Hi, the regional schools authority is putting its cleaning equipment out to tender, and I want us in it with an upright scrubber dryer. One cleaner pushes it by hand through corridors, canteens and washrooms and leaves a floor people can walk on straight away. It doesn't have to drive or steer itself. Plan on 4,000 a year. The tender scores price heavily, so aim for a build cost under 900 euros.

It has to scrub at least 380 mm in one pass and still get through a washroom door with 550 mm clear. At night it stands by itself in a cupboard 600 mm deep. The handle must come down to within 30 degrees of the floor so it reaches under benches and basins, and it should steer easily around pedestals. It carries 4 litres of clean water and takes back 4 litres of dirty. Keep it under 30 kg with the battery in and no water. It should run 1.15 hours per charge at an average draw of 390 W. The depots already have chargers for 25.2 V lithium packs, so use that voltage.

People will lean on it and tip it back over door sills, so the rear of the handlebar has to take 200 N pushed straight down while the handle is locked. When the cleaner lets go, brushes and water must stop, even if a lead in the handle has broken. Cleaners have to be able to change brushes and wiper blades without tools, because the schools have no workshop.

# The design

**What the doors, the cupboard and the handlebar ask**

The 550 mm door limits the width and the 600 mm cupboard limits the length. The cupboard also means that the handle must lock upright. Full of clean water, the machine may weigh 31.5 kg: an allowance of 27.5 kg plus 4 litres.

The hardest load on the structure is 200 N on the rear bar with the handle parked 25 degrees back. The bar is then 447 mm behind the lower joint, so the hands put 200 × 0.447 = 89 N m on the lock. The full column's own weight adds an estimated fifth.

**Two small discs under a low base**

One disc as wide as the scrubbed path would be 438 mm across. Two discs of 218 mm side by side sweep the same width and save 220 mm of length. The base is 523 mm long, and with one disc it would be about 743 mm and miss the cupboard. The two discs also turn in opposite senses, so their drag does not twist the machine in the cleaner's hands. Their inner edges run rearward and carry water to the squeegee. The price is a 2 mm gap between the bristle circles.

The clean water could sit on the base. Over the recovery tank's basin of about 340 × 245 mm, 4 litres would add some 48 mm of height just where the machine should slip under a bench. I put it on the column. With the column at its lowest, the hands then carry about 39 N × 380/766 = 19 N of water.

**A column that bends two ways and locks**

The column pitches from upright to 25 degrees above the floor and swings 45 degrees each way. Both axes are unpowered, which suits the cost aim, and use the same 12 mm pin size and polymer bushes.

A friction clamp would need 89/(0.3 × 0.03 × 2) = 5 kN at a 30 mm radius on two dry faces, and would slip sooner when wet. A sprung pawl drops into a notched 8 mm sector instead, upright and parked. Its cross pin also locks the swing. A ring behind the neck lifts it by wire rope, and a leaf detent keeps the ring pulled for work.

- The pawl takes 89/0.0277 = 3.2 kN. Its 6 mm nose sees about 340 MPa.
- The 10 mm stop pin stands 25 mm from the pitch pin and keeps the sector from turning. It takes 3.6 kN across a 46 mm span, about 380 MPa.
- The 12 mm pitch pin takes the sum of both, 6.8 kN at its middle, about 360 MPa.

All three are hardened 420 stainless, which yields at about 1,300 MPa. That leaves room for the column's weight, which brings the highest stress to about 460 MPa. The sector is 450 HB wear steel.

The handlebar's load runs in a 5 mm S355 stem with a wing inside each grip. At the upper bolts, 200 N × 151 mm on 188 mm³ gives 161 MPa. Beside the screw hole in each wing, 100 N × 79 mm on 48 mm³ gives 165 MPa. Yield is 355 MPa. The spine is a 76 × 40 mm aluminium extrusion.

**Turning the brushes**

If the brushes carried all 31.5 kg, each would press with 155 N. With friction of 0.3 at a mean bristle radius of 91 mm, each needs 4.2 N m. The gearmotor gives 3.7 N m rated and 7 N m peak at 350 rpm. The casters need to carry only an eighth of the weight to bring the brushes within the rating. The friction value is an assumption to test.

Each 12 mm spindle runs in two 6201 bearings above a shaft seal. A hexagonal hub drives the disc and a ring magnet holds it, so the brush pulls off by hand.

**Getting the water back**

The blades span 460 mm, wider than the brushes. Fixed to the base, they would lift or dig in as the bristles wear and the base tilts about the casters' axle. The squeegee therefore hangs on two arms pivoted above that axle. With five working coils, each spring gives 1.77 N/mm × 17 mm = 30 N. The middle of the rear blade can drop 3 mm and rise 6 mm. Two knobs release the squeegee, and thumb screws release the blades.

A 20 kPa bypass blower evacuates the recovery tank. The waste bore narrows to 22.3 mm, and its standpipe ends above the water. A float shuts the air outlet at 4 litres, and a foam filter guards the blower. A shroud keeps wet exhaust off the blower's motor.

Suction pulls the lid's window inward with 0.204 × 0.154 × 20,000 = 628 N. The window is glued from below, so the bond is in tension at about 0.2 MPa. That joint needs an ageing test.

**Energy, leads and letting go**

The run time needs 390 × 1.15 = 449 Wh. Four parallel strings of 18 Ah would hold 454 Wh, which leaves almost nothing for ageing. The bought pack therefore has five, 7S5P: 25.2 V × 22.5 Ah = 567 Wh, which still leaves 454 Wh at 80% of its capacity. That is only 1% above the need, so an aged pack must be tested too. With every motor at its rating the draw is 24.6 A, and the pack lasts 55 minutes. At the drivers' limits it is 47 A, under the pack's 50 A.

The fifth string's seven cells add about 0.5 kg and make the pack 304 mm wide instead of 236, which costs the recovery tank 0.37 litres. Its float seats 5 mm higher for that, and 5 mm × 76,000 mm² = 0.38 litres come back. The price is that a full tank's water stands only 3 mm below the rim's front edge. How tight the lid's gasket keeps it must be tested.

Either trigger raises a RUN line without software. Releasing both, or breaking the lead, drops the relay that feeds brushes, pump and valve. The blower keeps running to clear the floor. There is no separate emergency stop; the power button cuts all drives.

Harness and water tube each pass the joint in a 225 mm loop between sealed fittings. Full swing takes up 217 mm. The lock's wire runs between two round guides at the swing axis, so swinging does not pull the pawl.

**Shapes that 4,000 a year can pay for**

The base must hold two bearing housings in line with their motors, the joint's pedestal, and bosses for every unit. A welded base would need each of these placed and then machined. The cost aim settles on one A380 die casting with a 4 mm plate and draft throughout; motor, bearing and seal seats are machined in one set-up. Yoke, link, fork and hubs are die cast too.

Covers and tanks are injection moulded, mostly with 3 mm walls on the base and 2.5 mm on the column. The clean tank's top and floor are hot-plate welded on. Sheet-steel parts are laser cut, then bent or rolled where needed, without press tools. Gaskets and the tank's straps are die cut. Motors, blower, pump, valve, casters, battery and screen are bought.

**Building it and opening it again**

Seals, spindles, gearmotors and casters go on the chassis first, then blower, power board and yoke. Hood, bumpers and skirts share screws from below. The squeegee slides onto its arms, and battery and recovery tank are set in place and strapped down. The column, still without its covers, drops into the yoke on one pin and clip; its covers, the clean tank and the brushes follow.

For service, that pin comes out, the loops unplug and the column lifts off; the hood follows once its screws are out from below. The battery sits under the recovery tank, so the tank comes off first. Guides 40 mm high hold the tank and a 26 mm cradle holds the battery, but neither keeps them from lifting out. Laid back for a brush change, the machine could drop a full tank and the 3 kg battery on someone's feet. A rubber strap on each side therefore ties the tank to the chassis and traps the battery beneath it. The water then runs back over the battery and lies some 115 mm above the deck. With the empty tank's 27 N at about 100 mm and the battery's 29 N at 42 mm, it turns about the deck's rear edge with 39 × 0.115 + 27 × 0.1 + 29 × 0.042 = 8.4 N m. The straps sit 124 mm ahead of that edge, so each holds 34 N. The cleaner pulls the strap's eye off a headed peg by hand. A strap left off holds nothing; that hazard stays open until the tank has a catch that engages by itself. The straps' stretch and life are to be tested. The recovery lid opens only with the column upright.

**Against the brief**

- Scrubbed width, 380 mm: 438 mm over both discs, less the 2 mm gap. Whether the bristles splay over that strip is open; if not, the bristle rings need outer tufts that meet.
- Door, 550 mm: met, 492 mm over the guide rollers.
- Cupboard, 600 mm: met, 523 mm with the column locked upright. It stands on brushes and casters, with the column's joint between them.
- Handle within 30 degrees of the floor: met, 25 degrees.
- Easy steering: 45 degrees of swing each way; effort to be tested.
- Water, 4 litres each way: met for clean water, about 11,300 mm² × 407 mm = 4.6 litres. The recovery basin holds 42,500 mm² × 84 mm + 76,000 mm² × 7 mm = 4.1 litres, with the float's higher seat making up for the wider pack. Basket and float take some of that, so it must be measured. At the pump's full 0.4 l/min a filling lasts 10 minutes, so long runs need lower dosing or refills.
- Mass under 30 kg: not shown. The 27.5 kg is an allowance; the parts' masses must be summed, and the machine is to be weighed.
- 1.15 hours at 390 W: 567/390 = 1.45 hours on a new pack's rating, and 454/390 = 1.16 hours at 80% of it, a margin of 1%; both to be tested. If the aged pack falls short, it needs 5 Ah cells instead of 4.5.
- 25.2 V: met as the nominal voltage, 7 × 3.6 V. Seven cells charge to 29.4 V, so the buyer must confirm that the depots' chargers reach it and fit the pack.
- 200 N on the bar: lock, pitch pin and stem hold by the workings above; castings, bolts, bushes and grip shells to be tested. Tipped back over sills, the machine rolls on two transport wheels.
- Stop on release or broken lead: planned, but the boards are drawn bare; the relay circuit must be worked out, then tested.
- Brushes and blades without tools: met. The spare is the whole disc, since its bristle ring is screwed on.
- Dry floor: to be tested.
- 900 euros: not costed; a parts list priced at 4,000 a year must settle it before the tender. The unpowered joint, single base casting, extruded spine and shared pin sizes serve it; the fifth string and the tank's straps add to the bill.

design.py (build123d, millimetres) builds the pieces and their assembly, and ends with product, the parts list, where each made piece names the folder of its shop programs. Its other words: bodies: what moves as one, the first standing still; joins: how the copies of a body hold; joints: a tree, each at 0 in the pose drawn; flexible: thin and springy; stops: copies that meet at the end of a range; couples: gears, screws, belts and cables; rolls: how it runs on the floor; springs: their two ends; cables: drawn only; order: each copy with the way it comes from, and how far; show: about six seconds of the product at work; along: threaded on before the wire is fixed; bends: pressed aside as the other moves; carries: the load of its use; yearly: how many are made in a year; spec: the ratings, loads, sizes and flows of such a product; drives: what moves each axis; tools: tool points with their payload. Part 1 of 4:

FILE: design.py
"""Upright twin-disc scrubber dryer. The front is -y; the origin lies on the floor between the brushes."""
import math
from bisect import bisect
from collections import namedtuple
from functools import cache
from itertools import accumulate

from build123d import *


# ---- Walls, and the holes of screws
WALL, THIN, RIB = 3.0, 2.5, 1.8  # base covers, column covers, ribs
PILOT = {2.2: 1.7, 2.9: 2.3, 3.5: 2.8, 4.2: 3.3}  # thread-forming screws
PITCH = {3: 0.5, 4: 0.7, 5: 0.8, 6: 1.0, 8: 1.25, 10: 1.5, 12: 1.0}  # ISO 261; the M12 of the bulkhead fittings is fine
TIGHT = 0.03  # a pressed dowel's hole is so much under its size

# ---- Axes
BRUSH_X, BRUSH_R, BRUSH_RPM = 110, 109, 350
PIVOT_Y, PIVOT_Z, LEAN, LOWEST = 30, 280, 25, 65  # the pitch axis; the column's lean from upright, as parked and at its lowest
SWING_Z, SWING = 120, 45  # the swing axis along the column
BAR_Y, BAR_Z = 290, 1049  # front of the console, on the handlebar's seam

# ---- Skin of the base. Plans are right halves (x, y, radius); profiles are (z, inset, radius)
DECK_Z, PLATE, RIM_Z, TRAY_Z, TRAY_Y = 86, 4, 71, 60, 152
TRAY_PAD = (184.5, 235, 268)  # a raised flat on each side of the tray: x, and from y to y
STRAP, STRAP_PEG = (3, 40), (195.7, 251.5, 112.85)  # a tank strap's thickness, and its eye's distance from its screw; the tip of the tank's peg
CHASSIS = [(62, -99, 4), (68, -105, 4), (221, -105, 108), (221, 60, 8), (186, 74, 8), (181, 376, 60)]
APRON = [(239, -123, 126), (239, 78, 28)]
APRON_ROWS = [(90, 6, 0), (99, 6.2, 4), (102, 26, 0)]
HOOD = [(0, -89, 760), (166, -66, 78), (196, 160, 45)]
HOOD_ROWS = [(98, -11, 0), (103, 0, 9), (215, 15, 5), (228, 27, 5)]
HOOD_BACK = 97
COLLAR = [(68, -42, 40), (73, 104, 30)]
COLLAR_ROWS = [(220, -6, 0), (229, 3, 6), (246, 11, 5)]
BUMPER_X, BUMPER_ROWS = 101, [(96, 4, 0), (91.5, 0, 7), (68, 0.6, 8)]
SKIRT = [(245, -123, 124), (245, 140, 40)]
SKIRT_ROWS, SKIRT_X, SKIRT_BACK = [(18, 0, 0), (68, 11, 3)], 121, 52
LIGHT_Y, LIGHT_HALF, LIGHT_Z = -120, 49, (78, 89.5)
TANK_FRONT, TANK_BACK, TANK_HALF, TANK_REAR_HALF = 99, 378, 193, 187
TANK_STEP = (163, 97)  # ahead of this y the skirt is raised to this z
SEAM_Z, SEAM_SLOPE, SEAM_GAP = 181, 7, 2.1  # the rim at the front, its rise in degrees, the squeezed gasket
LID_Z, REBATE_Z, REBATE_Y = 277, 250, 220.5
WINDOW, WINDOW_POCKET = (-102, 102, 176, 330, 24), (-74, 74, 236, 292, 16)
LATCH_Y, LATCH_X, LATCH_RIBS, LATCH_PIN, CATCH_Z = 176, 206, 25, (199, 222), 149
HINGE_X, HINGE_HALF, HINGE_PIN = 110, 22, (389, 226)
BAIL_PIN = (236, 263)
PORT_Y = 264  # waste port, standpipe and accessory cap
CASTER, CASTER_R, TRAIL = (140, 274), 25, 17
WHEEL = (108, 347, 47)  # transport wheels, clear of the floor

# ---- Inside of the base
HOOD_SCREWS = [(133, -96), (196, -55), (214, 34)]
BEZEL_SCREWS = [(82, -98)]
MOTOR_Z, MOTOR_BOLTS = 100, 33  # the gearmotor's flange, and half its bolt square
BEARING_Z, SEAL_Z, SPINDLE_Z = 77, 68, (49.3, 125)
SEAL, SEAL_LIP, WAVE_ROOM, FACING = (17, 26, 7), 2, 1.5, 0.6  # the shaft seal and the lip that it stops on; the wave washer's fitted height; stock on the motor's seats
KEYS = [(50.5, 64.5), (105, 121)]  # DIN 6885 A 4 x 4
HUB_Z, HUB_FLATS, DISC_R, DISC_Z = 46, 56, 98, (38, 52)
PEDESTAL, PEDESTAL_Z, YOKE_BOLTS, DRAIN_D = (-33, 33, -30, 86, 9), 234, [(15, -6), (15, 66)], 25
BLOWER_Y, BLOWER_Z, COVER_Z, HUMP_Z = 165, (88.7, 160.5), 166.5, 173
BLOWER_CABLE, COOLING_D, GASKET_GAP = -64, 20, 3.5  # the way that its cable leaves, in degrees; its cooling air's outlet; the squeezed port gaskets
COVER_SCREWS = [(-20, 105), (45, 210), (-45, 210)]
KERB_Y, KERB_Z = (91, 93.2), 100  # keeps water on the deck from running under the hood
BATTERY, CONTACT, CRADLE_Z = (-152, 152, 297, 369, 40), (60, 330), 112  # three rows of thirteen upright 21700 cells, less two at the contact and two at the rear corners, which are rounded by 40
TANK_GUIDES, TANK_GUIDE_Z = [(100, 108.6, 1.25, 5), (175.7, 255, 5.7, 1.25)], 126  # between the tank's skirt and its basin: x, y, and their halves
PUMP, VALVE, NOZZLE_X, LEVEL_SENSOR = (-122, 67), (-60, 67), 56, (-50, 119)
CABLE_HOLE, CLIPS, CROSS_TUBE_Z = (60, 75), [(49, 150), (49, 235)], 128
BRACKET_Y, BRACKET_SCREWS = -38, [(40, -55)]
POWER_BOARD, POWER_BOARD_Z, POWER_BOARD_HOLES = (124, 96), 150, [(56, -42), (56, 42)]
POWER_PLUGS = {"battery": (31, 48), "column": (10, 48), "left motor": (62, 26), "right motor": (-62, 26), "blower": (62, -25), "pump": (-62, 1), "valve": (-62, -11), "level": (-62, -25), "light": (0, -48)}
LIGHT_BOARD, LIGHT_BOARD_X = (114, 16), 52
FLOAT, FLOAT_R, FLOAT_SEAT, SEAT_Z = (98, 165), 20, 14, 201  # the float seats with the water at z = 180
SEPARATOR_PEGS = [(42, 209), (42, 123)]
TUBE = (11.5, 14, 16.5)  # radii of the waste way: bore, spigot, hose
ELBOW_Z, ELBOW_SCREWS = 74.5, [(30, PORT_Y)]

# ---- Squeegee. Its blades are arcs (y at the middle, radius)
FRONT_ARC, REAR_ARC, BLADE_END, BLADE_T, BLADE_H = (136, 560), (174, 400), 230, 2.5, 34.5
SQUEEGEE_Z, SQUEEGEE_HALF, OUTLET_Z = 35, 245, 53.5
BLADE_SCREWS, BLADE_SCREW_Z = (-195, -120, -42, 42, 120, 195), 25  # along the arc
# It hangs on two arms that pivot over the casters' axle, and so stays level as the bristles wear
HANGER_X, HANGER_HALF, HANGER_Y, HANGER_TOP, HANGER_PIN = 80, 13, (150, 318), 57, (CASTER[1] + TRAIL, 50)
KNOB_Y, SPRING_Y, FLOAT_RANGE = 194, 226, (-1.5, 3)  # the float in degrees
ROLLER, ROLLER_Z = (224, 102), 50

# ---- Column joint
CHEEK_R, LINK_HALF, LINK_DEEP, EAR_R, SECTOR_R, STOP_R = 38, 22, 20, 32, 30, 25
PAWL_Z, PAWL_PIN_Z, PAWL_PIN_D, PAWL_LIFT, PAWL_BORE_Z = (24.5, 79), 74, 5, 6.5, 97
LINK_WINDOW = (61.5, 84.5)
FORK_Z, GLAND_X, SOCKET_Y = (168, 175), 55, -60
WIRE_GUIDES = [(11, SWING_Z + 2)]  # the lock's wire runs between two rounds, and keeps its length as the column swings

# ---- Skin of the column, along its own z. Rows are (z, half width, y of the seam, y of the crown, fullness)
SEAM_Y, POD_SEAM, POD_GAP, POD_TOP, TANK_SEAM = 18, 6, 0.3, 247, 660
POD_FRONT = [(86, 30, POD_SEAM, -35, 4.5), (96, 59, POD_SEAM, -42, 4.5), (110, 74, POD_SEAM, -49, 4.5), (128, 83, POD_SEAM, -61, 4.2), (146, 87, POD_SEAM, -80, 3.8),
             (160, 88.5, POD_SEAM, -92, 3.5), (190, 90, POD_SEAM, -98, 3.4), (225, 91, POD_SEAM, -102, 3.4), (252, 90.5, POD_SEAM, -101, 3.4)]
POD_REAR = [(*row[:3], crown, 3.2) for row, crown in zip(POD_FRONT, (40, 41, 42, 42, 43, 43, 44, 45, 45))]
ARCH_Y, ARCH_Z, SCOOP_HALF, SCOOP_Y, SCOOP_Z, SCOOP_BLEND = 21, 148, 60, -37, 156, 3
SMILE, SMILE_Y = (41, 170, 164.5), -95  # half width, z at its ends and in its middle
CLEAN_TANK = [(244, 90.5, 17.5, -101, 3.5), (450, 87.5, 15.5, -90, 3.5), (664, 79, 13.4, -76, 3.5)]
TANK_TOP = [(656, 79.3, 10, -76.3, 3.5), (682, 77, 9.7, -71.5, 3.5), (704, 73, 9.4, -60, 3.3), (720, 64, 9.2, -42, 3), (730, 50, 9.1, -21, 2.8), (734, 32, 9, -7, 2.6)]
TANK_FOOT, GRIP_POCKET, SIGHT_LINE = 250, (37, 626, -56), (-2, 635)  # the line along each side: y, and z at its top
BACK_COVER = [(247, 79, SEAM_Y, 43, 3), (450, 80, SEAM_Y, 46, 4), (660, 78, SEAM_Y, 50, 6), (740, 74, SEAM_Y, 50, 6), (785, 72, SEAM_Y, 43, 4.5), (835, 71, SEAM_Y, 29, 3)]
NECK = [(657, 78, SEAM_Y, 14.2, 3), (692, 76.3, SEAM_Y, 14.1, 3), (718, 75.1, SEAM_Y, 11.6, 3), (760, 73, SEAM_Y, 11, 3), (779, 72.2, SEAM_Y, 8, 3), (792, 71.8, SEAM_Y, -2, 3), (800, 71.6, SEAM_Y, -13, 3), (820, 71.3, SEAM_Y, -42, 3)]
RING_PIN, RING_TILT = (55, 772), 22

# ---- Inside of the column
SPINE_HALF, SPINE_FRONT, SPINE_BACK, SPINE_TOP = 38, -16, 24, 655
SPINE_PORTS = [(30, -8), (30, 13)]
POD_FRONT_SCREWS, POD_FOOT_SCREWS, POD_REAR_SCREWS = [(18, 255)], [(14, 149)], [(18, 192), (18, 230)]  # (x, z)
COVER_SPINE_SCREWS, NECK_SCREWS = [(18, 285), (18, 430), (18, 575)], [(54, 722), (54, 762)]
STEM_BOLTS, STEM_FOOT, STEM_KNEE, STEM_HALF, STEM_T, STEM_BEND = [(15, 612), (15, 643)], 600, 770, 28, 5, 8
DETENT_FOOT, DETENT_SCREWS = 744, (750, 762)
HARNESS_HOLE, SENSOR_LEAD_Z, LOCK_CABLE_Y = (2.5, 218), 205, 31
RELEASE_PIN, RELEASE_Z, RELEASE_SPRING_Y = (-34, 689), 693, -43
CATCH_TOP, CATCH_HOLE, VENT = 716, (701.3, 14), (55, -30)

# ---- Handlebar, from the console's front on the seam
LOOP = [(160, -9, 16.5), (178, 204, 60), (-178, 204, 60), (-160, -9, 16.5), (-125, -6, 16.5), (-140, 169, 25), (140, 169, 25), (125, -6, 16.5)]
GRIP_HALF, CONSOLE_BACK, CONSOLE_TOP, CONSOLE_FLOOR = 18, 116, 9, -38
ARM_Y, TRIGGER_X, TRIGGER_PIN = (18, 78), (72, 123), (79, -7)
SCREEN, SCREEN_Y, BUTTON = (104, 68), 44, (0, 99)
LOOP_SCREWS, CONSOLE_SCREWS = [(144, 11), (152, 108), (143, 174), (50, 186.5)], [(56.5, 24), (59, 98)]
DISPLAY_BOARD, DISPLAY_BOARD_Z, DISPLAY_BOARD_HOLES = (90, 56), -12, [(39, -22), (39, 22)]
DISPLAY_PLUGS = {"column": (21, 28), "low water": (-21, 28), "button": (0, 28), "left trigger": (45, 11), "right trigger": (-45, 11), "screen": (0, -20)}
STEM_SCREWS, STEM_Z, STEM_HEAD = [(50, 40), (50, 66)], -21, (70, 33, 73)  # the head's half width, front and back
WING_RISE, WING_LEG, WING_RIBS = 10, [(159, 33, 4), (168, 150, 4), (145, 150, 4), (139, 73, 3)], [(149, 42), (151, 88), (156, 144)]
TRIGGER_SPRING_X, MAGNET_X = 98, 114


# ---------------------------------------------------------------- Modelling helpers
def tan(degrees):
    return math.tan(math.radians(degrees))


def polar(radius, degrees):
    return radius * math.cos(math.radians(degrees)), radius * math.sin(math.radians(degrees))


def both(places):
    """Each place, and its mirror image across x = 0."""
    return [(side * x, *rest) for x, *rest in places for side in ((1, -1) if x else (1,))]


def whole(half):
    """A right half, listed from front to rear, as a closed outline."""
    return [*half, *((-x, y, r) for x, y, r in reversed(half) if x)]


def oblong(x0, x1, y0, y1, radius):
    return [(x0, y0, radius), (x1, y0, radius), (x1, y1, radius), (x0, y1, radius)]


def corners(points, inset=0.0, least=0.0):
    """The corners of a counter-clockwise outline (x, y, radius) moved in by inset: start, middle, end, centre and turn of each."""
    found = []
    for before, (x, y, radius), after in zip(points[-1:] + points[:-1], points, points[1:] + points[:1]):
        a, b = Vector(x - before[0], y - before[1]).normalized(), Vector(after[0] - x, after[1] - y).normalized()
        turn = math.atan2(a.cross(b).Z, a.dot(b))
        way, left = math.copysign(1, turn), Vector(-a.Y, a.X)
        point = Vector(x, y) + (left + Vector(-b.Y, b.X)) * (inset / (1 + a.dot(b)))
        radius = max(radius - way * inset, least if way > 0 else 0, 0.5) if radius else 0
        start, end = (point + v * radius * math.tan(abs(turn) / 2) for v in (-a, b))
        centre = start + left * way * radius
        found.append((start, centre + (point - centre).normalized() * radius if radius else point, end, centre, turn))
    return found


def lines_of(found, place, closed=True):
    edges = []
    for k, (start, middle, end, *_) in enumerate(found):
        if (end - start).length > 1e-6:
            edges.append(Edge.make_three_point_arc(place(start), place(middle), place(end)))
        if closed or k + 1 < len(found):
            edges.append(Edge.make_line(place(end), place(found[(k + 1) % len(found)][0])))
    return edges


def outline(points, inset=0.0, z=0.0):
    return Wire(lines_of(corners(points, inset), lambda p: Vector(p.X, p.Y, z)))


def shape(points, inset=0.0):
    """A rounded polygon, to add to a sketch."""
    return Face(outline(points, inset))


def tier(plan, rows, wall=0.0):
    """A profile (z, inset, radius) run round a plan, from its open end to its closed one. With wall: the room inside."""
    up = math.copysign(1, rows[-1][0] - rows[0][0])
    lead = (rows[1][1] - rows[0][1]) / abs(rows[1][0] - rows[0][0]) * bool(wall)
    profile = [(lead - rows[0][1], up * rows[0][0] - bool(wall), 0), *((-inset, up * z, r) for z, inset, r in rows[1:])]
    ends = [(-1000, profile[-1][1], 0), (-1000, profile[0][1], 0)]
    turns = corners(profile + ends, wall)[:-2]
    if wall:
        way = (turns[1][0] - turns[0][2]).normalized()
        turns[0] = (turns[0][0] - way * ((turns[0][0].Y - profile[0][1]) / way.Y),) * 3
    plan, faces, rims = corners(plan, wall, -min(t[2].X for t in turns) - wall + 0.4), [], [[], []]
    for (start, middle, end, centre, turn), after in zip(plan, plan[1:] + plan[:1]):
        out = [(p - centre).normalized() * math.copysign(1, turn) for p in (start, middle, end)]
        on = [lambda p, at=at, way=way: at + way * (p.X + wall) + Vector(0, 0, up * p.Y) for at, way in zip((start, middle, end), out)]
        faces += [Face.revolve(e, abs(math.degrees(turn)), Axis(centre, (0, 0, turn))) for e in lines_of(turns, on[0], False)]
        faces += [Face.extrude(e, after[0] - end) for e in lines_of(turns, on[2], False)]
        for rim, p in zip(rims, (turns[0][0], turns[-1][2])):
            rim += [Edge.make_three_point_arc(*(f(p) for f in on)), Edge.make_line(on[2](p), on[2](p) + after[0] - end)]
    return Solid(Shell(faces + [Face(Wire(rim)) for rim in rims]))


def cup(plan, z0, z1, wall=0.0, edge=0.0, draft=1.0):
    """A plan drawn from z0 to z1 with draft and a rounded edge there. With wall: the room inside."""
    return tier(plan, [(z0, 0, 0), (z1, abs(z1 - z0) * tan(draft), edge)], wall)


def box(x0, x1, y0, y1, z0, z1):
    return Solid.make_box(abs(x1 - x0), abs(y1 - y0), abs(z1 - z0), Plane((min(x0, x1), min(y0, y1), min(z0, z1))))


def block(x0, x1, y0, y1, root, tip, draft=0.7):
    """A block of these sizes at z = tip, which grows by its draft toward z = root."""
    ends = [outline(oblong(min(x0, x1), max(x0, x1), min(y0, y1), max(y0, y1), 0), inset, z) for inset, z in ((-abs(tip - root) * tan(draft), root), (0, tip))]
    return ruled(ends)


def ruled(wires):
    return Solid.make_loft(wires, ruled=True)


def post(x, y, root, tip, d, draft=0.7):
    """A boss or core pin, d across at z = tip."""
    return Solid.make_cone(d / 2 + abs(tip - root) * tan(draft), d / 2, abs(tip - root), Plane((x, y, root), z_dir=(0, 0, tip - root)))


def rod(start, along, length, d):
    return Solid.make_cylinder(d / 2, length, Plane(start, z_dir=along))


def beyond(at, normal):
    """All that lies on the normal's side of a plane."""
    return Plane(at, z_dir=normal).location * box(-1500, 1500, -1500, 1500, 0, 1500)


def along_x(points, x0, x1):
    """An outline (y, z, radius) drawn along x."""
    return Solid.extrude(Plane.YZ.offset(x0) * shape(points), (x1 - x0, 0, 0))


def along_y(points, y0, y1):
    """An outline (x, z, radius) drawn along y."""
    return Solid.extrude(Plane.XZ.offset(-y0) * shape(points), (0, y1 - y0, 0))


FORWARD = Plane.XZ.location  # takes a shape drawn along z to the front: (x, y, z) to (x, -z, y)
SIDEWAYS = Plane.YZ.location  # takes it to the side: (x, y, z) to (z, x, y)


def bow(z, half, seam, crown, fullness, past):
    """A D section: across from the seam over the crown, leaning in for draft, and closed past the seam."""
    depth, way = crown - seam, math.copysign(1, crown - seam)
    lean, turns = abs(depth) * tan(2), [k * math.pi / 400 for k in range(401)]
    rise = [abs(math.sin(t)) ** (2 / fullness) if 0 < k < 400 else 0 for k, t in enumerate(turns)]
    fine = [Vector((half - lean * r) * math.copysign(abs(math.cos(t)) ** (2 / fullness), math.cos(t)), seam + depth * r, z) for t, r in zip(turns, rise)]
    run = [0, *accumulate((b - a).length + abs(b.Y - a.Y) * half / abs(depth) / 2 for a, b in zip(fine, fine[1:]))]
    spots = [(bisect(run, s := run[-1] * k / 16) - 1, s) for k in range(1, 16)]
    points = [fine[0], *(fine[i] + (fine[i + 1] - fine[i]) * ((s - run[i]) / (run[i + 1] - run[i])) for i, s in spots), fine[-1]]
    ways = [Vector(-lean, side * depth).normalized() * (points[1] - points[0]).length for side in (1, -1)]
    back = [points[-1], *(p - Vector(0, way * past) for p in (points[-1], points[0]) if past), points[0]]
    return Wire([Edge.make_spline(points, ways, parameters=list(range(17)), scale=False), *(Edge.make_line(a, b) for a, b in zip(back, back[1:]))])


def even(rows, count):
    """Rows at even steps, on curves that pass through the given ones and never overshoot them."""
    steps = [math.hypot(b[0] - a[0], max(abs(v - u) for u, v in zip(a[1:4], b[1:4]))) for a, b in zip(rows, rows[1:])]
    rates = [[(v - u) / h for u, v in zip(a, b)] for a, b, h in zip(rows, rows[1:], steps)]
    slopes = [rates[0], *([2 * p * q / (p + q) if p * q > 0 else 0 for p, q in zip(a, b)] for a, b in zip(rates, rates[1:])), rates[-1]]
    for i in range(count):
        s, k = i * sum(steps) / (count - 1), 0
        while k < len(steps) - 1 and s > steps[k]:
            s, k = s - steps[k], k + 1
        t, h = s / steps[k], steps[k]
        yield [(1 + 2 * t) * (1 - t) ** 2 * a + t * (1 - t) ** 2 * h * p + t * t * (3 - 2 * t) * b + t * t * (t - 1) * h * q
               for a, b, p, q in zip(rows[k], rows[k + 1], slopes[k], slopes[k + 1])]


def hull(rows, wall=0.0, closed=0, backed=False, count=14):
    """A smooth body through D sections. With wall: the room inside, shorter at its closed end (1 top, -1 foot), and open at the seam unless backed."""
    wires, low, high = [], rows[0][0], rows[-1][0]
    for z, half, seam, crown, fullness in even(rows, count):
        way = math.copysign(1, crown - seam)
        sink = wall * {1: low - z, 0: 0, -1: high - z}[closed] / (high - low)
        wires.append(bow(z + sink, half - wall, seam + way * wall * backed, crown - way * wall, fullness, 0 if backed else 1 + wall))
    return Solid.make_loft(wires)


def cut(*solids):
    add(list(solids), mode=Mode.SUBTRACT)


def keep(solid):
    add(solid, mode=Mode.INTERSECT)


COLUMN = Pos(0, PIVOT_Y, PIVOT_Z) * Rot(-LEAN, 0, 0)
HANDLEBAR = Pos(0, BAR_Y, BAR_Z)
SEAM = Plane((0, TANK_FRONT, SEAM_Z), x_dir=(1, 0, 0), z_dir=(0, -tan(SEAM_SLOPE), 1))
UP, DOWN, AHEAD, ASTERN = (0, 0, 1), (0, 0, -1), (0, -1, 0), (0, 1, 0)

Bore = namedtuple("Bore", "at along d depth kind", defaults=["drill"])  # kind: drill, tap or ream; d is the finished size


def drill_size(bore):
    return round({"drill": bore.d, "tap": round(bore.d - PITCH.get(bore.d, 0) + 0.01, 1), "ream": round(bore.d - 0.2, 1)}[bore.kind], 2)


def finished_depth(bore):
    return bore.depth - {"drill": 0, "tap": 2 * PITCH.get(bore.d, 0), "ream": 0.5}[bore.kind]


def drill(bores):
    """Drilled, tapped and reamed holes, with the drill's point; reamed ones have a lead-in."""
    tools = []
    for bore in bores:
        r, core, deep, lead = bore.d / 2, drill_size(bore) / 2, finished_depth(bore), 0.5 * (bore.kind == "ream")
        points = [(0, 0), (r + lead, 0), (r, lead), (r, deep), (core, deep), (core, bore.depth), (0, bore.depth + core * tan(31))]
        tools.append(Plane(bore.at, z_dir=bore.along).location * turned(list(dict.fromkeys(points))))
    cut(*tools)


def turned(points):
    """An outline (radius, z) turned about z."""
    return Solid.revolve(Face(Wire.make_polygon([(r, 0, z) for r, z in points])), 360, Axis.Z)


def bosses(places, root, tip, screw):
    return [post(x, y, root, tip, 2 * screw, 0.6) for x, y in places]


def pilots(places, mouth, floor, screw):
    return [post(x, y, mouth, floor, PILOT[screw] - abs(floor - mouth) * tan(0.55), 0.55) for x, y in places]


def towers(places, skin, seat, screw):
    """Screw towers that reach in from the skin to a seat."""
    return [post(x, y, skin, seat, 2 * screw + 4.4) for x, y in places]


def wells(places, skin, seat, screw):
    """What is cut from such towers: the well for the head, and the hole in its floor."""
    floor = seat + math.copysign(THIN, skin - seat)
    return [post(x, y, skin, floor, 2 * screw + 0.4).fuse(rod((x, y, skin), (0, 0, seat - skin), abs(seat - skin) + 0.01, screw + 0.3)) for x, y in places]


def forward(solids):
    return [FORWARD * solid for solid in solids]


Strip = namedtuple("Strip", "t radius width legs angles holes head", defaults=[None])  # legs: straight lengths; holes: (leg, along it, across, d); head: (long, wide) of a T at its end


def bend_centre(strip, angle):
    return strip.radius + strip.t if angle > 0 else -strip.radius


def leg_planes(strip):
    """The start of each leg of a folded strip, on its underside; the first lies along x, and a positive angle folds up."""
    places = [Location()]
    for leg, angle in zip(strip.legs, strip.angles):
        places.append(places[-1] * Pos(leg, 0, bend_centre(strip, angle)) * Rot(0, -angle, 0) * Pos(0, 0, -bend_centre(strip, angle)))
    return places


def fold(strip):
    half = strip.width / 2
    for place, leg, angle in zip(leg_planes(strip), strip.legs, [*strip.angles, 0]):
        add(place * box(0, leg, -half, half, 0, strip.t))
        if angle:
            end = Face(Wire.make_polygon([(leg, -half, 0), (leg, half, 0), (leg, half, strip.t), (leg, -half, strip.t)]))
            add(place * Solid.revolve(end, abs(angle), Axis((leg, 0, bend_centre(strip, angle)), AHEAD if angle > 0 else ASTERN)))
    if strip.head:
        long, wide = strip.head
        add(leg_planes(strip)[-1] * box(strip.legs[-1] - long, strip.legs[-1], -wide / 2, wide / 2, 0, strip.t))
    cut(*(leg_planes(strip)[leg] * rod((x, y, -1), UP, strip.t + 2, d) for leg, x, y, d in strip.holes))


Band = namedtuple("Band", "t radius length y0 y1 holes notches")  # rolled up from the origin; holes: (along, across, d); notches: (along, wide, deep)


def band_place(band, along):
    return Pos(0, 0, band.radius + band.t) * Rot(0, -math.degrees(along / (band.radius + band.t / 2)), 0) * Pos(0, 0, -band.radius - band.t)


def roll(band):
    start = Face(Wire.make_polygon([(0, band.y0, 0), (0, band.y1, 0), (0, band.y1, band.t), (0, band.y0, band.t)]))
    add(Solid.revolve(start, math.degrees(band.length / (band.radius + band.t / 2)), Axis((0, 0, band.radius + band.t), AHEAD)))
    tools = [band_place(band, x) * rod((0, y, -1), UP, band.t + 2, d) for x, y, d in band.holes]
    tools += [band_place(band, x) * box(-wide / 2, wide / 2, band.y0 - 1, band.y0 + deep, -1, band.t + 1) for x, wide, deep in band.notches]
    if tools:
        cut(*tools)


# ---------------------------------------------------------------- Chassis: one die casting carries every unit of the base
MOTOR_SCREWS = [(x + i * MOTOR_BOLTS, j * MOTOR_BOLTS) for x in (BRUSH_X, -BRUSH_X) for i in (1, -1) for j in (1, -1)]
BLOWER_SCREWS = [(x, BLOWER_Y + y) for x, y in (polar(20, a) for a in (90, 210, 330))]
UNIT_SCREWS = [(PUMP[0] + 26, PUMP[1]), (PUMP[0] - 26, PUMP[1]), (VALVE[0], VALVE[1] + 18), (VALVE[0], VALVE[1] - 18),
               (CONTACT[0], CONTACT[1] + 18), (CONTACT[0], CONTACT[1] - 18), *both(BRACKET_SCREWS), *COVER_SCREWS]
STUDS = [*both([(NOZZLE_X, 0)]), LEVEL_SENSOR]
UNDER_Z, BOSS_Z, RIB_Z, CASTER_Z, SKIRT_Z, HOUSING_Z = DECK_Z - PLATE, 78, 68, 68, SKIRT_ROWS[-1][0], SEAL_Z - SEAL_LIP
STRAP_SEATS = [Plane((side * (TRAY_PAD[0] + 13 * tan(1)), STRAP_PEG[1], TRAY_Z + 13), x_dir=(side * tan(1), 0, 1), z_dir=(side, 0, -tan(1))) for side in (1, -1)]  # on the tray's pads; x runs up
CHASSIS_BORES = [
    *(Bore((x, y, MOTOR_Z), DOWN, 5, 19, "tap") for x, y in MOTOR_SCREWS),
    *(Bore((x, y, PEDESTAL_Z), DOWN, 6, 18.5, "tap") for x, y in both(YOKE_BOLTS)),
    *(Bore((x, y, DECK_Z), DOWN, 4, 11, "tap") for x, y in UNIT_SCREWS + CLIPS),
    *(Bore((x, y, DECK_Z), DOWN, 10, 7) for x, y in BLOWER_SCREWS),
    *(Bore((x, y, DECK_Z), DOWN, 8, 13.5, "tap") for x, y in STUDS),
    *(Bore((x, y, DECK_Z), DOWN, 10, 24.5, "tap") for x, y in both([CASTER])),
    *(Bore((x, y, DECK_Z), DOWN, 4, 14.5, "tap") for x, y in both(ELBOW_SCREWS)),
    *(Bore((side * (HANGER_X + 11), *HANGER_PIN), (-side, 0, 0), 6 - TIGHT, 25, "ream") for side in (1, -1)),
    *(Bore((side * (WHEEL[0] + 15), *WHEEL[1:]), (-side, 0, 0), 6 - TIGHT, 33, "ream") for side in (1, -1)),
    *(Bore((side * PEDESTAL[1], VALVE[1], CROSS_TUBE_Z), (-side, 0, 0), 10, 7) for side in (1, -1)),
    *(Bore(tuple(seat.origin), tuple(-seat.z_dir), 4, 8, "tap") for seat in STRAP_SEATS),
]


def pedestal_form(wall=0.0):
    return cup(oblong(*PEDESTAL), UNDER_Z + 1 - 2 * bool(wall), PEDESTAL_Z, wall, 5, 1)


def bearing_core(x, grow=0.0):
    """The cored hole for the seal and two 6201 bearings, with stock to bore."""
    seal, floor = SEAL_Z + 0.5 - grow / 2, BEARING_Z - WAVE_ROOM + 0.5 - grow
    steps = [(9.9, HOUSING_Z - 1), (10, seal), (12.1, seal), (12.4, floor), (14.8, floor), (15.6, MOTOR_Z + 1)]
    return Pos(x, 0, 0) * turned([(0, HOUSING_Z - 1), *((r + grow, z) for r, z in steps), (0, MOTOR_Z + 1)])


def drain_core():
    return post(0, PIVOT_Y, PEDESTAL_Z - 6, PEDESTAL_Z + 1, DRAIN_D + 0.3, 2)


def hanger_stop(x, y, turn):
    """A rib that the flanges of a squeegee's arm meet at this turn."""
    edge = y - math.copysign(1.2, turn)
    tip = HANGER_PIN[1] + (HANGER_TOP - HANGER_PIN[1]) / math.cos(math.radians(turn)) + (HANGER_PIN[0] - edge) * tan(turn)
    return block(x - HANGER_HALF + 0.5, x + HANGER_HALF - 0.5, y - 1.2, y + 1.2, UNDER_Z + 1, tip, 1.5)


def cradle():
    """Four walls that take the battery before its contact meets; their draft is the lead-in, and the open corners drain."""
    (_, half, front, back, rear), gap = BATTERY, 0.5 + (CRADLE_Z - DECK_Z) * tan(1.5)
    walls = [(side * (half + gap), side * (half + gap + 2.2), front + 8, back - rear) for side in (1, -1)]
    walls += [(end - half, half - end, y + way * gap, y + way * (gap + 2.2)) for y, way, end in ((front, -1, 10), (back, 1, rear))]
    return [block(*wall, DECK_Z - 1, CRADLE_Z, 1.5) for wall in walls]


@cache
def make_chassis(machined=True):
    cast_z = MOTOR_Z + FACING
    with BuildPart() as chassis:
        add([cup(whole(CHASSIS), DECK_Z, TRAY_Z), *(block(side * 180, side * TRAY_PAD[0], *TRAY_PAD[1:], DECK_Z, TRAY_Z, 1) for side in (1, -1))])
        cut(tier(whole(CHASSIS), [(TRAY_Z - 1, PLATE - 0.5, 0), (UNDER_Z, PLATE + 0.5, 1.5)]), block(-260, 260, -140, TRAY_Y, TRAY_Z - 1, RIM_Z, 3))
        ribs = [block(side * x - 1.2, side * x + 1.2, y0, y1, UNDER_Z + 1, RIB_Z, 2) for side in (1, -1) for x, y0, y1 in ((43, -89, 373), (HANGER_X, 22, CASTER[1] + 2))]
        ribs += [block(side * x, side * 182, y - 1.2, y + 1.2, UNDER_Z + 1, RIB_Z, 2) for side in (1, -1) for x, y in ((HANGER_X, TRAY_Y + 4), (HANGER_X - 10, SPRING_Y))]
        ribs += [block(side * (CASTER[0] + way * 7), side * x, CASTER[1] - 1.2, CASTER[1] + 1.2, UNDER_Z + 1, 70, 2) for side in (1, -1) for way, x in ((-1, HANGER_X), (1, 180))]
        ribs += [block(side * (BRUSH_X + 18), side * 218, -1.2, 1.2, UNDER_Z + 1, 73, 2) for side in (1, -1)]
        ribs += [block(x - 1.2, x + 1.2, -102, -18, UNDER_Z + 1, 73, 2) for x in (BRUSH_X, -BRUSH_X)]
        add(ribs + [pedestal_form()])
        cut(pedestal_form(PLATE).cut(*(post(x, y, PEDESTAL_Z, PEDESTAL_Z - 14, 12, 2) for x, y in both(YOKE_BOLTS))), drain_core())
        # Bosses under the plate
        add([post(x, y, UNDER_Z + 1, z, 10, 2) for places, z in ((HOOD_SCREWS, SKIRT_Z), (BEZEL_SCREWS, RIM_Z), (ELBOW_SCREWS, ELBOW_Z)) for x, y in both(places)]
            + [post(x, y, UNDER_Z + 1, BOSS_Z, d, 3) for places, d in ((UNIT_SCREWS + CLIPS, 8), (STUDS, 16)) for x, y in places]
            + [post(x, y, UNDER_Z + 1, CASTER_Z, 18, 2) for x, y in both([CASTER])] + [post(0, PORT_Y, UNDER_Z + 1, ELBOW_Z + GASKET_GAP, 52, 3)])
        for x in (HANGER_X, -HANGER_X):  # for each arm of the squeegee two lugs, two stops, and a cross in its spring
            add([*(block(x + way * 6.6, x + way * 10.2, HANGER_PIN[0] - 8, HANGER_PIN[0] + 8, UNDER_Z + 1, HANGER_PIN[1] - 7, 1.5) for way in (1, -1)),
                 hanger_stop(x, HANGER_Y[1] - 3, FLOAT_RANGE[0]), hanger_stop(x, KNOB_Y + 12, FLOAT_RANGE[1]),
                 *(block(x - dx, x + dx, SPRING_Y - dy, SPRING_Y + dy, RIB_Z + 1, RIB_Z - 12, 1.5) for dx, dy in ((6.4, 0.8), (0.8, 6.4)))])
        for x in (BRUSH_X, -BRUSH_X):
            add(Pos(x, 0, 0) * turned([(0, HOUSING_Z), (16, HOUSING_Z), (16.2, 71.5), (20, 71.5), (20.6, DECK_Z), (20.2, cast_z), (0, cast_z)]))
        add([block(x + way * 10.6, x + way * 14.4, WHEEL[1] - 8, WHEEL[1] + 8, UNDER_Z + 1, WHEEL[2] - 8, 1.5) for x in (WHEEL[0], -WHEEL[0]) for way in (1, -1)])
        # Posts for the gearmotors, the kerb inside the hood's back, and what holds the tank and the battery when the machine is tipped
        add([*(post(x, y, DECK_Z - 1, cast_z, 10, 2) for x, y in MOTOR_SCREWS), block(-182, 182, *KERB_Y, DECK_Z - 1, KERB_Z, 1.5), *cradle(),
             *(block(side * 182.5, side * 185, 108, 165, DECK_Z - 1, 100, 1.5) for side in (1, -1)),
             *(block(x - dx, x + dx, y - dy, y + dy, DECK_Z - 1, TANK_GUIDE_Z, 1) for x, y, dx, dy in both(TANK_GUIDES))])
        # Cored holes; the blower's wet exhaust leaves by the ring of them, and its cooling air by the middle one
        cut(*(bearing_core(x) for x in (BRUSH_X, -BRUSH_X)), *(post(x, y, SKIRT_Z - 1, DECK_Z + 1, 4.6, 2) for x, y in both(HOOD_SCREWS + BEZEL_SCREWS)),
            *(post(x, y, CASTER_Z - 1, DECK_Z + 1, 6.5, 2) for x, y in both([CASTER])),
            *(post(x, y, MOTOR_Z + 1, DECK_Z, 3, 2) for x, y in MOTOR_SCREWS), *(post(x, y, PEDESTAL_Z + 1, PEDESTAL_Z - 15, 3.5, 2) for x, y in both(YOKE_BOLTS)),
            post(*CABLE_HOLE, UNDER_Z - 1, DECK_Z, 19.6, 4), block(CONTACT[0] - 6, CONTACT[0] + 6, CONTACT[1] - 11, CONTACT[1] + 11, UNDER_Z - 1, DECK_Z + 1, 4),
            *(post(x, BLOWER_Y + y, UNDER_Z - 1, DECK_Z + 1, 7.5, 3) for x, y in (polar(37, BLOWER_CABLE + a) for a in range(40, 321, 20))), post(0, BLOWER_Y, UNDER_Z - 1, DECK_Z + 1, COOLING_D, 3))
        cut(post(0, PORT_Y, DECK_Z + 1, DECK_Z - GASKET_GAP, 44.5, 4), post(0, PORT_Y, ELBOW_Z, DECK_Z, 2 * TUBE[1], 2))
        if machined:
            (_, seal, _), floor = SEAL, BEARING_Z - WAVE_ROOM
            for x in (BRUSH_X, -BRUSH_X):  # H7 seats for 6201 bearings and for the seal, each with a lead-in; posts and housing are faced from the same zero
                cut(Pos(x, 0, 0) * turned([(0, SEAL_Z), (seal / 2, SEAL_Z), (seal / 2, floor - 0.5 / tan(30)), (seal / 2 + 0.5, floor), (16, floor), (16, MOTOR_Z - 0.5 / tan(30)), (16.5, MOTOR_Z), (0, MOTOR_Z)]),
                    box(x - 45, x + 45, -45, 45, MOTOR_Z, cast_z + 1))
            drill(CHASSIS_BORES)
    return chassis.part


# ---------------------------------------------------------------- Covers of the base. A form is the outer body, or with wall the room inside it
COLLAR_HOLE, YOKE_PLATE = oblong(-52, 52, -14, 74, 14), oblong(-55.5, 55.5, -21, 84, 24)
LINE_HOLE, YOKE_Z = (43, 29), PEDESTAL_Z + 7


@cache
def hood_form(wall=0.0):
    with BuildPart() as form:
        add([tier(whole(HOOD), HOOD_ROWS, wall), tier(whole(COLLAR), COLLAR_ROWS, wall)])
        keep(cup(whole([(230, -112, 116), (230, 48, 8), (189, 69, 2), (189, 200, 8)]), 89, 260, wall))
        add([tier(whole(APRON), APRON_ROWS, wall), cup(oblong(-189.5, 189.5, 0, 130, 8), 90, 101, wall)])
        cut(beyond((0, HOOD_BACK - wall, 90), (0, 1, tan(0.7))))
    return form.part


def hood_notches():
    """For the two leads that pass over the kerb, under the tank's hump."""
    return [block(x - half, x + half, HOOD_BACK - 6, HOOD_BACK + 3, 89, KERB_Z + high, 3) for x, half, high in ((34, 5, 7.5), (LEVEL_SENSOR[0], 2.5, 6))]


@cache
def make_hood():
    screws = both(HOOD_SCREWS + BEZEL_SCREWS)
    with BuildPart() as hood:
        add(hood_form())
        cut(hood_form(WALL))
        add(bosses(screws, 100, DECK_Z, 4.2))
        cut(*pilots(screws, DECK_Z, 98.5, 4.2), cup(COLLAR_HOLE, 240, 250), *hood_notches())
    return hood.part


@cache
def make_collar_gasket():
    """Stuck on the yoke's plate; the hood's collar squeezes it by a third"""
    with BuildPart() as gasket:
        with BuildSketch():
            add(shape(YOKE_PLATE, 0.3))
            add(shape(COLLAR_HOLE, 0.3), mode=Mode.SUBTRACT)
        extrude(amount=3)
    return gasket.part


def bumper_room(grow=0.0):
    return tier(whole(APRON), [(100, 5.3 - grow, 0), (RIM_Z - grow, 5.8 - grow, 3)])


@cache
def make_bumper_left():
    with BuildPart() as bumper:
        add(tier(whole(APRON), BUMPER_ROWS))
        cut(bumper_room(), Solid.extrude(Face(outline(whole(APRON), 33, 60)), (0, 0, 20)), block(0, 196, 20, 100, 100, 60, 1))
        keep(along_y([(BUMPER_X + 5, 60, 0), (260, 60, 0), (260, 97, 0), (BUMPER_X - 1, 97, 9)], -140, 100))
        cut(*(rod((x, y, 60), UP, 12, 10.5) for x, y in HOOD_SCREWS))  # the chassis's bosses pass through, and take the screws' force
    return bumper.part


def mirrored(piece):
    with BuildPart() as other:
        add(piece)
        mirror(about=Plane.YZ, mode=Mode.REPLACE)
    return other.part


@cache
def make_bumper_right():
    return mirrored(make_bumper_left())


def skirt_form(wall=0.0):
    return tier(whole(SKIRT), SKIRT_ROWS, wall)


def skirt_ends():
    return [beyond((SKIRT_X, 0, SKIRT_ROWS[0][0]), (-1, 0, tan(2))), beyond((0, SKIRT_BACK + 2, SKIRT_ROWS[0][0]), (0, 1, tan(13)))]


@cache
def make_skirt_left():
    with BuildPart() as skirt:
        add(skirt_form())
        cut(skirt_form(THIN), Solid.extrude(Face(outline(whole(SKIRT), 38, 60)), (0, 0, 20)))
        cut(*skirt_ends(), *(rod((x, y, 60), UP, 12, 4.6) for x, y in HOOD_SCREWS))
    return skirt.part


@cache
def make_skirt_right():
    return mirrored(make_skirt_left())


def lens_plan(grow=0.0):
    return whole([(LIGHT_HALF - 6 + grow, LIGHT_Z[0] - grow, 3), (LIGHT_HALF + 6 * grow, LIGHT_Z[1] + 9 * grow, 1)])


@cache
def make_light_bezel():
    half = BUMPER_X - 1
    with BuildPart() as bezel:
        add([block(-half, half, LIGHT_Y + 0.2, -92, 68, RIM_Z), block(-half, half, LIGHT_Y + 0.2, LIGHT_Y + 2.8, 68, LIGHT_Z[1], 0.55)])
        add([post(x, y, 68.5, 65.5, 9) for x, y in both(BEZEL_SCREWS)])
        cut(along_y(lens_plan(0.2), LIGHT_Y - 1, LIGHT_Y + 4), *(rod((x, y, 60), UP, 12, 4.6) for x, y in both(BEZEL_SCREWS)))
    return bezel.part


LENS_BACK, LIGHT_BOARD_Y, LIGHT_BOARD_Z = LIGHT_Y + 3, -109, 81


@cache
def make_light_lens():
    """Drawn along z, which points ahead."""
    screws = both([(LIGHT_BOARD_X, LIGHT_BOARD_Z)])
    with BuildPart() as lens:
        with BuildSketch(Plane.XY.offset(-LENS_BACK - 2)):
            add(shape(oblong(-57, 57, 74, LIGHT_Z[1] + 0.3, 2)))
        extrude(amount=2)
        add([cup(lens_plan(), -LENS_BACK - 1, -LIGHT_Y + 1), *bosses(screws, -LENS_BACK - 1, -LIGHT_BOARD_Y, 2.2)])
        cut(cup(lens_plan(), -LENS_BACK - 2, -LIGHT_Y + 1, 2), *pilots(screws, -LIGHT_BOARD_Y, -LENS_BACK - 2, 2.2))
    return lens.part


def bare_board(size, holes, d, pegs=()):
    with BuildPart() as board:
        with BuildSketch():
            Rectangle(*size)
            with Locations(*both(holes)):
                Circle(d / 2, mode=Mode.SUBTRACT)
            for peg in pegs:
                with Locations(peg):
                    Circle(1.5, mode=Mode.SUBTRACT)
        extrude(amount=1.6)
    return board.part


@cache
def make_light_board():
    return bare_board(LIGHT_BOARD, [(LIGHT_BOARD_X, 0)], 2.7)


@cache
def make_power_board():
    plugs = [(*POWER_PLUGS[name], half) for name, half in (("left motor", 6.3), ("right motor", 6.3), ("blower", 8.4))]  # Mini-Fit Jr headers, each on two pegs
    return bare_board(POWER_BOARD, POWER_BOARD_HOLES, 3.2, [(x - math.copysign(6.6, x), y + way * half) for x, y, half in plugs for way in (1, -1)])


BRACKET_PLACE = Plane((0, BRACKET_Y - 29, DECK_Z), x_dir=ASTERN, z_dir=UP).location
BOARD_BRACKET = Strip(2, 2, 126, [25, 109], [90], [*((0, y - BRACKET_Y + 29, x, 4.5) for x, y in both(BRACKET_SCREWS)),
                                                   *((1, POWER_BOARD_Z + z - DECK_Z - 4, x, 4.2) for x, z in both(POWER_BOARD_HOLES))])


@cache
def make_board_bracket():
    with BuildPart() as bracket:
        fold(BOARD_BRACKET)
    return bracket.part


# ---------------------------------------------------------------- Brush drive, about the brush's axis
SPINDLE_COLLAR, CLIP_Z, HUB_SEAT, SEAL_LEAD = (HOUSING_Z - 1, BEARING_Z), BEARING_Z + 20, 11.96, 1 / tan(20)
SPINDLE_BORES = [Bore((0, 0, SPINDLE_Z[0]), UP, 5, 15, "tap")]


def keyway(z0, z1, x0, x1):
    return Solid.extrude(Plane.YZ.offset(x0) * Pos(0, (z0 + z1) / 2) * Face(Wire([
        Edge.make_line((2, 2 - (h := (z1 - z0) / 2)), (2, h - 2)), Edge.make_three_point_arc((2, h - 2), (0, h), (-2, h - 2)),
        Edge.make_line((-2, h - 2), (-2, 2 - h)), Edge.make_three_point_arc((-2, 2 - h), (0, -h), (2, 2 - h))])), (x1 - x0, 0, 0))


@cache
def make_spindle():
    (foot, top), (c0, c1), land = SPINDLE_Z, SPINDLE_COLLAR, SEAL[0] / 2
    with BuildPart() as spindle:
        with BuildSketch(Plane.XZ):  # 12 k6 for 6201 bearings, a land with a 20 degree lead-in for the seal (DIN 3760), groove for DIN 6799 9
            Polygon((0, foot), (HUB_SEAT / 2 - 0.5, foot), (HUB_SEAT / 2, foot + 0.5), (HUB_SEAT / 2, c0), (land - 1, c0), (land, c0 + SEAL_LEAD), (land, c1), (6, c1), (6, CLIP_Z), (4.5, CLIP_Z),
                    (4.5, CLIP_Z + 1.15), (6, CLIP_Z + 1.15), (6, top - 0.5), (5.5, top), (0, top), align=None)
        revolve(axis=Axis.Z)
        cut(*(keyway(z0, z1, 3.5, 7) for z0, z1 in KEYS))
        drill(SPINDLE_BORES)
    return spindle.part


def hexagon(flats, radius=3):
    return [(*polar(flats / math.sqrt(3), a), radius) for a in range(0, 360, 60)]


HUB_BORES = [Bore((0, 0, SPINDLE_COLLAR[0]), DOWN, 12, 18, "ream")]


@cache
def make_brush_hub(machined=True):
    with BuildPart() as hub:
        add(cup(hexagon(HUB_FLATS), 63, HUB_Z, 0, 1.5))
        cut(cup(hexagon(HUB_FLATS), 63, HUB_Z, WALL).cut(post(0, 0, HUB_Z, HUB_Z + 6, 43)))
        add([post(0, 0, HUB_Z + 5, SPINDLE_COLLAR[0], 19.5, 1.5), block(0, 10.6, -4.5, 4.5, HUB_Z + 5, SPINDLE_COLLAR[0], 1.5)])
        add([Rot(0, 0, a) * block(9, 26, -1, 1, HUB_Z + 2, 62, 1.5) for a in range(30, 360, 60)])
        cut(rod((0, 0, HUB_Z), UP, 3, 37.2), post(0, 0, 70, HUB_Z, 10, 1.5), block(0, 7.8, -2, 2, 70, KEYS[0][0] - 0.2, 0.55))
        if machined:
            drill(HUB_BORES)
    return hub.part


BRISTLE_SCREWS = [polar(74, a) for a in (0, 120, 240)]

@cache
def make_brush_disc():
    low, top = DISC_Z
    with BuildPart() as disc:
        with BuildSketch(Plane.XZ):  # seat for the steel ring, gutter for the water, rim round the bristle ring
            Polygon((10.5, 40.5), (21, 40.5), (21.1, 43), (62.9, 43), (63, top - 3), (DISC_R - 3.2, top - 3), (DISC_R - 3, low), (DISC_R, low), (DISC_R - 0.3, top - 1.5), (DISC_R - 1.8, top),
                    (62.4, top), (62.3, 58), (60.2, 58), (60, HUB_Z), (18.6, HUB_Z), (18.6, 43), (10.5, 43), align=None)
        revolve(axis=Axis.Z)
        add(cup(hexagon(HUB_FLATS + 5.6, 5.5), HUB_Z - 1, 61).cut(cup(hexagon(HUB_FLATS + 0.5), 62, HUB_Z - 2)))
        # The water is flung against the gutter's outer wall, and drains there
        cut(*(rod((*polar(56.3, a), 40), UP, 6.01, 7) for a in range(15, 360, 30)), *(rod((x, y, top - 4), UP, 5, 3.2) for x, y in BRISTLE_SCREWS))
    return disc.part


# ---------------------------------------------------------------- Suction unit
FAN_Z, TUNNEL_HALF, TUNNEL_Z = BLOWER_Z[1] - 30, 13, 110


def blower_cover_form(wall=0.0):
    return turned([(0, DECK_Z - bool(wall)), (55 - wall, DECK_Z - bool(wall)), (53.6 - wall, COVER_Z - 5 - wall / 2), (48.6 - wall / 2, COVER_Z - wall), (0, COVER_Z - wall)])


def blower_notch():
    return Rot(0, 0, BLOWER_CABLE) * block(45, 60, -TUNNEL_HALF - 0.15, TUNNEL_HALF + 0.15, DECK_Z - 1, TUNNEL_Z)


@cache
def make_blower_cover():
    screws = [(x, y - BLOWER_Y) for x, y in COVER_SCREWS]
    with BuildPart() as cover:
        add(blower_cover_form())
        add([Rot(0, 0, math.degrees(math.atan2(y, x))) * cup(oblong(48, 70, -6.5, 6.5, 6), DECK_Z, DECK_Z + 3) for x, y in screws])
        inlet = rod((0, 0, COVER_Z - 4), UP, 5, 32).cut(*(box(x - RIB / 2, x + RIB / 2, -20, 20, DECK_Z, HUMP_Z) for x in (-8, 0, 8)))  # its bars keep fingers from the impeller
        cut(blower_cover_form(THIN), blower_notch(), *inlet.solids(), *(rod((x, y, DECK_Z), UP, 4, 4.5) for x, y in screws))
    return cover.part


def shroud_form(wall=0.0):
    sleeve = post(0, 0, DECK_Z - bool(wall), FAN_Z - 2 + bool(wall), 65 - 2 * wall)
    return sleeve.fuse(Rot(0, 0, BLOWER_CABLE) * block(20, 57 + wall, wall - TUNNEL_HALF, TUNNEL_HALF - wall, DECK_Z - bool(wall), TUNNEL_Z - wall))


@cache
def make_motor_shroud():
    """Keeps the wet exhaust off the blower's motor. Its tunnel brings the lead and dry cooling air from under the tank's hump."""
    with BuildPart() as shroud:
        add(shroud_form())
        cut(shroud_form(2))
    return shroud.part


def flat_ring(outside, bore, thick, holes=(), d=0.0):
    with BuildPart() as ring:
        with BuildSketch():
            Circle(outside / 2)
            if bore:
                Circle(bore / 2, mode=Mode.SUBTRACT)
            if holes:
                with Locations(*holes):
                    Circle(d / 2, mode=Mode.SUBTRACT)
        extrude(amount=thick)
    return ring.part


PORT_GASKET, SHROUD_GASKET, BLOWER_PAD, FILTER = (44, 32, 5), (68, 56, 3), (56, COOLING_D, 3), (56.6, 0, 10)
PAD_HOLES = [(x, y - BLOWER_Y) for x, y in BLOWER_SCREWS]
MUFFLER = Band(10, 42, 262, 0, 38, [], [])


@cache
def make_port_gasket():
    return flat_ring(*PORT_GASKET)


@cache
def make_shroud_gasket():
    return flat_ring(*SHROUD_GASKET)


@cache
def make_blower_pad():
    return flat_ring(*BLOWER_PAD, PAD_HOLES, 10.5)


@cache
def make_air_filter():
    return flat_ring(*FILTER)


def rolled(band):
    with BuildPart() as piece:
        roll(band)
    return piece.part


@cache
def make_muffler():
    return rolled(MUFFLER)


# ---------------------------------------------------------------- Squeegee
def arc_band(arc, inward, t, y0, y1, notched=False):
    """A blade or clamp strip whose hollow face lies so far inside the arc."""
    radius = arc[1] - inward
    scale_, half = (radius + t / 2) / arc[1], arc[1] * math.asin(BLADE_END / arc[1])
    notches = [((half + s) * scale_, 6, 5) for s in range(-200, 201, 50)] if notched else []
    return Band(t, radius, 2 * half * scale_, y0, y1, [((half + s) * scale_, BLADE_SCREW_Z, 5.3) for s in BLADE_SCREWS], notches)


def on_arc(arc, along, out=0.0):
    """A place on an arc, with z pointing away from its centre and y up."""
    return Pos(0, arc[0] - arc[1], 0) * Rot(0, 0, -math.degrees(along / arc[1])) * Plane((0, arc[1] + out, 0), x_dir=(-1, 0, 0), z_dir=ASTERN).location


def band_on_arc(arc, band):
    return on_arc(arc, -arc[1] * math.asin(BLADE_END / arc[1]), band.radius + band.t - arc[1]) * Rot(0, 180, 0)


BLADE_GRIP = BLADE_T - 0.3 + 1  # the thumb screws' shoulder: the strip squeezes the blade by 0.3 and no more
FRONT_BLADE, FRONT_STRIP = arc_band(FRONT_ARC, BLADE_T, BLADE_T, 0, BLADE_H, True), arc_band(FRONT_ARC, BLADE_GRIP, 1, 16, 34)
REAR_BLADE, REAR_STRIP = arc_band(REAR_ARC, 0, BLADE_T, 0, BLADE_H), arc_band(REAR_ARC, 1 - BLADE_GRIP, 1, 16, 34)
BLADE_SEATS = [on_arc(FRONT_ARC, s) * Pos(0, BLADE_SCREW_Z, 0) * Rot(0, 180, 0) for s in BLADE_SCREWS] + [on_arc(REAR_ARC, s) * Pos(0, BLADE_SCREW_Z, 0) for s in BLADE_SCREWS]
SQUEEGEE_BORES = [Bore(tuple(seat.position), tuple(-Plane(seat).z_dir), 4, 6.5) for seat in BLADE_SEATS]  # for M3 heat-set inserts
DOME, DOME_Z, SPIGOT_END, ELBOW_END = (-19, 19, 137, 176, 6), OUTLET_Z + 17, 196, PORT_Y - 36


def arc_wall(arc, points):
    """An outline (outward from the arc, z) swept along it."""
    return Pos(0, arc[0] - arc[1], 0) * Rot(0, 0, 50) * Solid.revolve(Face(Wire.make_polygon([(arc[1] + r, 0, z) for r, z in points])), 80, Axis.Z)


def dome_form(wall=0.0):
    return cup(oblong(*DOME), SQUEEGEE_Z + 1 - 2 * bool(wall), DOME_Z, wall, 5)


def outlet_bore():
    return Solid.make_cone(TUBE[0] - 0.35, TUBE[0], SPIGOT_END + 1 - 166, Plane((0, 166, OUTLET_Z), z_dir=ASTERN))


@cache
def make_squeegee_body(machined=True):
    low, top = SQUEEGEE_Z, SQUEEGEE_Z + WALL
    with BuildPart() as body:
        add([arc_wall(FRONT_ARC, [(0.2, 14), (2.8, 14), (3, low + 1), (0, low + 1)]), arc_wall(REAR_ARC, [(-2.8, 14), (-0.2, 14), (0, low + 1), (-3, low + 1)])])
        with BuildSketch(Plane.XY.offset(low)):
            with Locations((0, REAR_ARC[0] - REAR_ARC[1])):
                Circle(REAR_ARC[1] + 4)
            with Locations((0, FRONT_ARC[0] - FRONT_ARC[1])):
                Circle(FRONT_ARC[1] - 4, mode=Mode.SUBTRACT)
        extrude(amount=WALL)
        keep(block(-BLADE_END - 4, BLADE_END + 4, 0, 200, top + 1, 10))
        add([Pos(seat.position.X, seat.position.Y, 0) * Rot(0, 0, math.degrees(math.atan2(-Plane(seat).z_dir.Y, -Plane(seat).z_dir.X))) * block(1, 4.2, -4.5, 4.5, low + 1, 20, 0.55) for seat in BLADE_SEATS])
        for side in (1, -1):
            tip = oblong(side * 229 - 16, side * 229 + 16, 74, 111, 5)
            add([cup(tip, low, 48).cut(cup(tip, 48, top - THIN, THIN)), block(side * (SQUEEGEE_HALF - 3.2), side * (SQUEEGEE_HALF - 0.6), 79, 106, low + 1, 22),
                 block(side * (BLADE_END + 2.6), side * (BLADE_END + 5), 80, 104, low + 1, 6)])
            # An ear for each arm. Its slot is open to the rear: with the knobs slackened the squeegee pulls off
            x, half = side * HANGER_X, HANGER_HALF + 1.7
            add([cup(oblong(x - half - 2.5, x + half + 2.5, 158, KNOB_Y + 11, 5), low, top), *(block(x + dx - 1, x + dx + 1, 140, KNOB_Y + 4, low + 1, 47) for dx in (half, -half))])
            cut(Solid.extrude(Face(outline(oblong(x - 3.2, x + 3.2, KNOB_Y - 2.7, KNOB_Y + 20, 3), 0, low - 1)), (0, 0, WALL + 2)))
        for x, y in both([ROLLER]):
            add([post(x, y, low + 1, ROLLER_Z, 11), rod((x, y, ROLLER_Z), UP, 8.5, 8)])
        add([dome_form(), Solid.make_cone(TUBE[1] + 0.95, TUBE[1] + 0.7, SPIGOT_END - DOME[3] + 2, Plane((0, DOME[3] - 2, OUTLET_Z), z_dir=ASTERN))])  # the hose's cuff is stretched over it
        cut(dome_form(WALL) & cup(oblong(-30, 30, FRONT_ARC[0] + 3.2, REAR_ARC[0] - 3.4, 3), low - 1, 80),
            outlet_bore(), *pilots(both([ROLLER]), ROLLER_Z + 9, top, 3.5))
        if machined:
            drill(SQUEEGEE_BORES)
    return body.part


@cache
def make_front_blade():
    return rolled(FRONT_BLADE)


@cache
def make_rear_blade():
    return rolled(REAR_BLADE)


@cache
def make_front_strip():
    return rolled(FRONT_STRIP)


@cache
def make_rear_strip():
    return rolled(REAR_STRIP)


@cache
def make_guide_roller():
    with BuildPart() as roller:
        with BuildSketch(Plane.XZ):
            Polygon((4.15, 0), (6.6, 0), (6.7, 2.7), (18.4, 2.7), (18.5, 0), (20, 0), (21.4, 1.6), (22, 4), (21.4, 6.4), (20, 8), (18.5, 8), (18.4, 5.3), (6.7, 5.3), (6.6, 8), (4.15, 8), align=None)
        revolve(axis=Axis.Z)
    return roller.part


HANGER_MID, HANGER_FLOOR = sum(HANGER_Y) / 2, SQUEEGEE_Z + WALL + 2
FLANGE, WEB, EYE = HANGER_TOP - HANGER_FLOOR - 2, 2 * HANGER_HALF - 8, HANGER_TOP - HANGER_PIN[1]
HANGER = Strip(2, 2, HANGER_Y[1] - HANGER_Y[0], [FLANGE, WEB, FLANGE], [90, 90],
               [(0, EYE, HANGER_PIN[0] - HANGER_MID, 6.2), (2, FLANGE - EYE, HANGER_PIN[0] - HANGER_MID, 6.2), (1, WEB / 2, KNOB_Y - HANGER_MID, 6.4)])


@cache
def make_squeegee_arm():
    with BuildPart() as arm:
        fold(HANGER)
    return arm.part


def elbow_form(wall=0.0):
    return post(0, PORT_Y, ELBOW_Z + bool(wall), OUTLET_Z - TUBE[1] - 1.5 + wall, 2 * (TUBE[1] + 1.5 - wall))


def elbow_bore():
    return Solid.make_cone(TUBE[0] - 0.35, TUBE[0], PORT_Y - 4 - ELBOW_END, Plane((0, PORT_Y - 4, OUTLET_Z), z_dir=AHEAD))


@cache
def make_waste_elbow():
    """Screwed under the deck on a gasket; the hose is clipped to its spigot"""
    with BuildPart() as elbow:
        with BuildSketch(Plane.XY.offset(ELBOW_Z - THIN)):
            add(shape(oblong(-38, 38, PORT_Y - 22, PORT_Y + 22, 21)))
            with Locations(*both(ELBOW_SCREWS)):
                Circle(2.25, mode=Mode.SUBTRACT)
        extrude(amount=THIN)
        add([elbow_form(), Solid.make_cone(TUBE[1] + 0.65, TUBE[1] + 0.3, PORT_Y - ELBOW_END, Plane((0, PORT_Y, OUTLET_Z), z_dir=AHEAD))])
        cut(elbow_form(THIN), elbow_bore())
    return elbow.part


Spring = namedtuple("Spring", "wire outer coils free fitted")
SQUEEGEE_SPRING, PAWL_SPRING = Spring(1.4, 17, 5, 45, RIB_Z - HANGER_FLOOR), Spring(0.8, 9, 6, 26, PAWL_BORE_Z + 0.2 - PAWL_Z[1])
RELEASE_SPRING, TRIGGER_SPRING = Spring(0.8, 8, 12, 44, RELEASE_Z - TANK_SEAM), Spring(0.6, 8, 8, 28, 20)


def coil(spring):
    return flat_ring(spring.outer, spring.outer - 2 * spring.wire, spring.fitted)


@cache
def make_squeegee_spring():
    return coil(SQUEEGEE_SPRING)
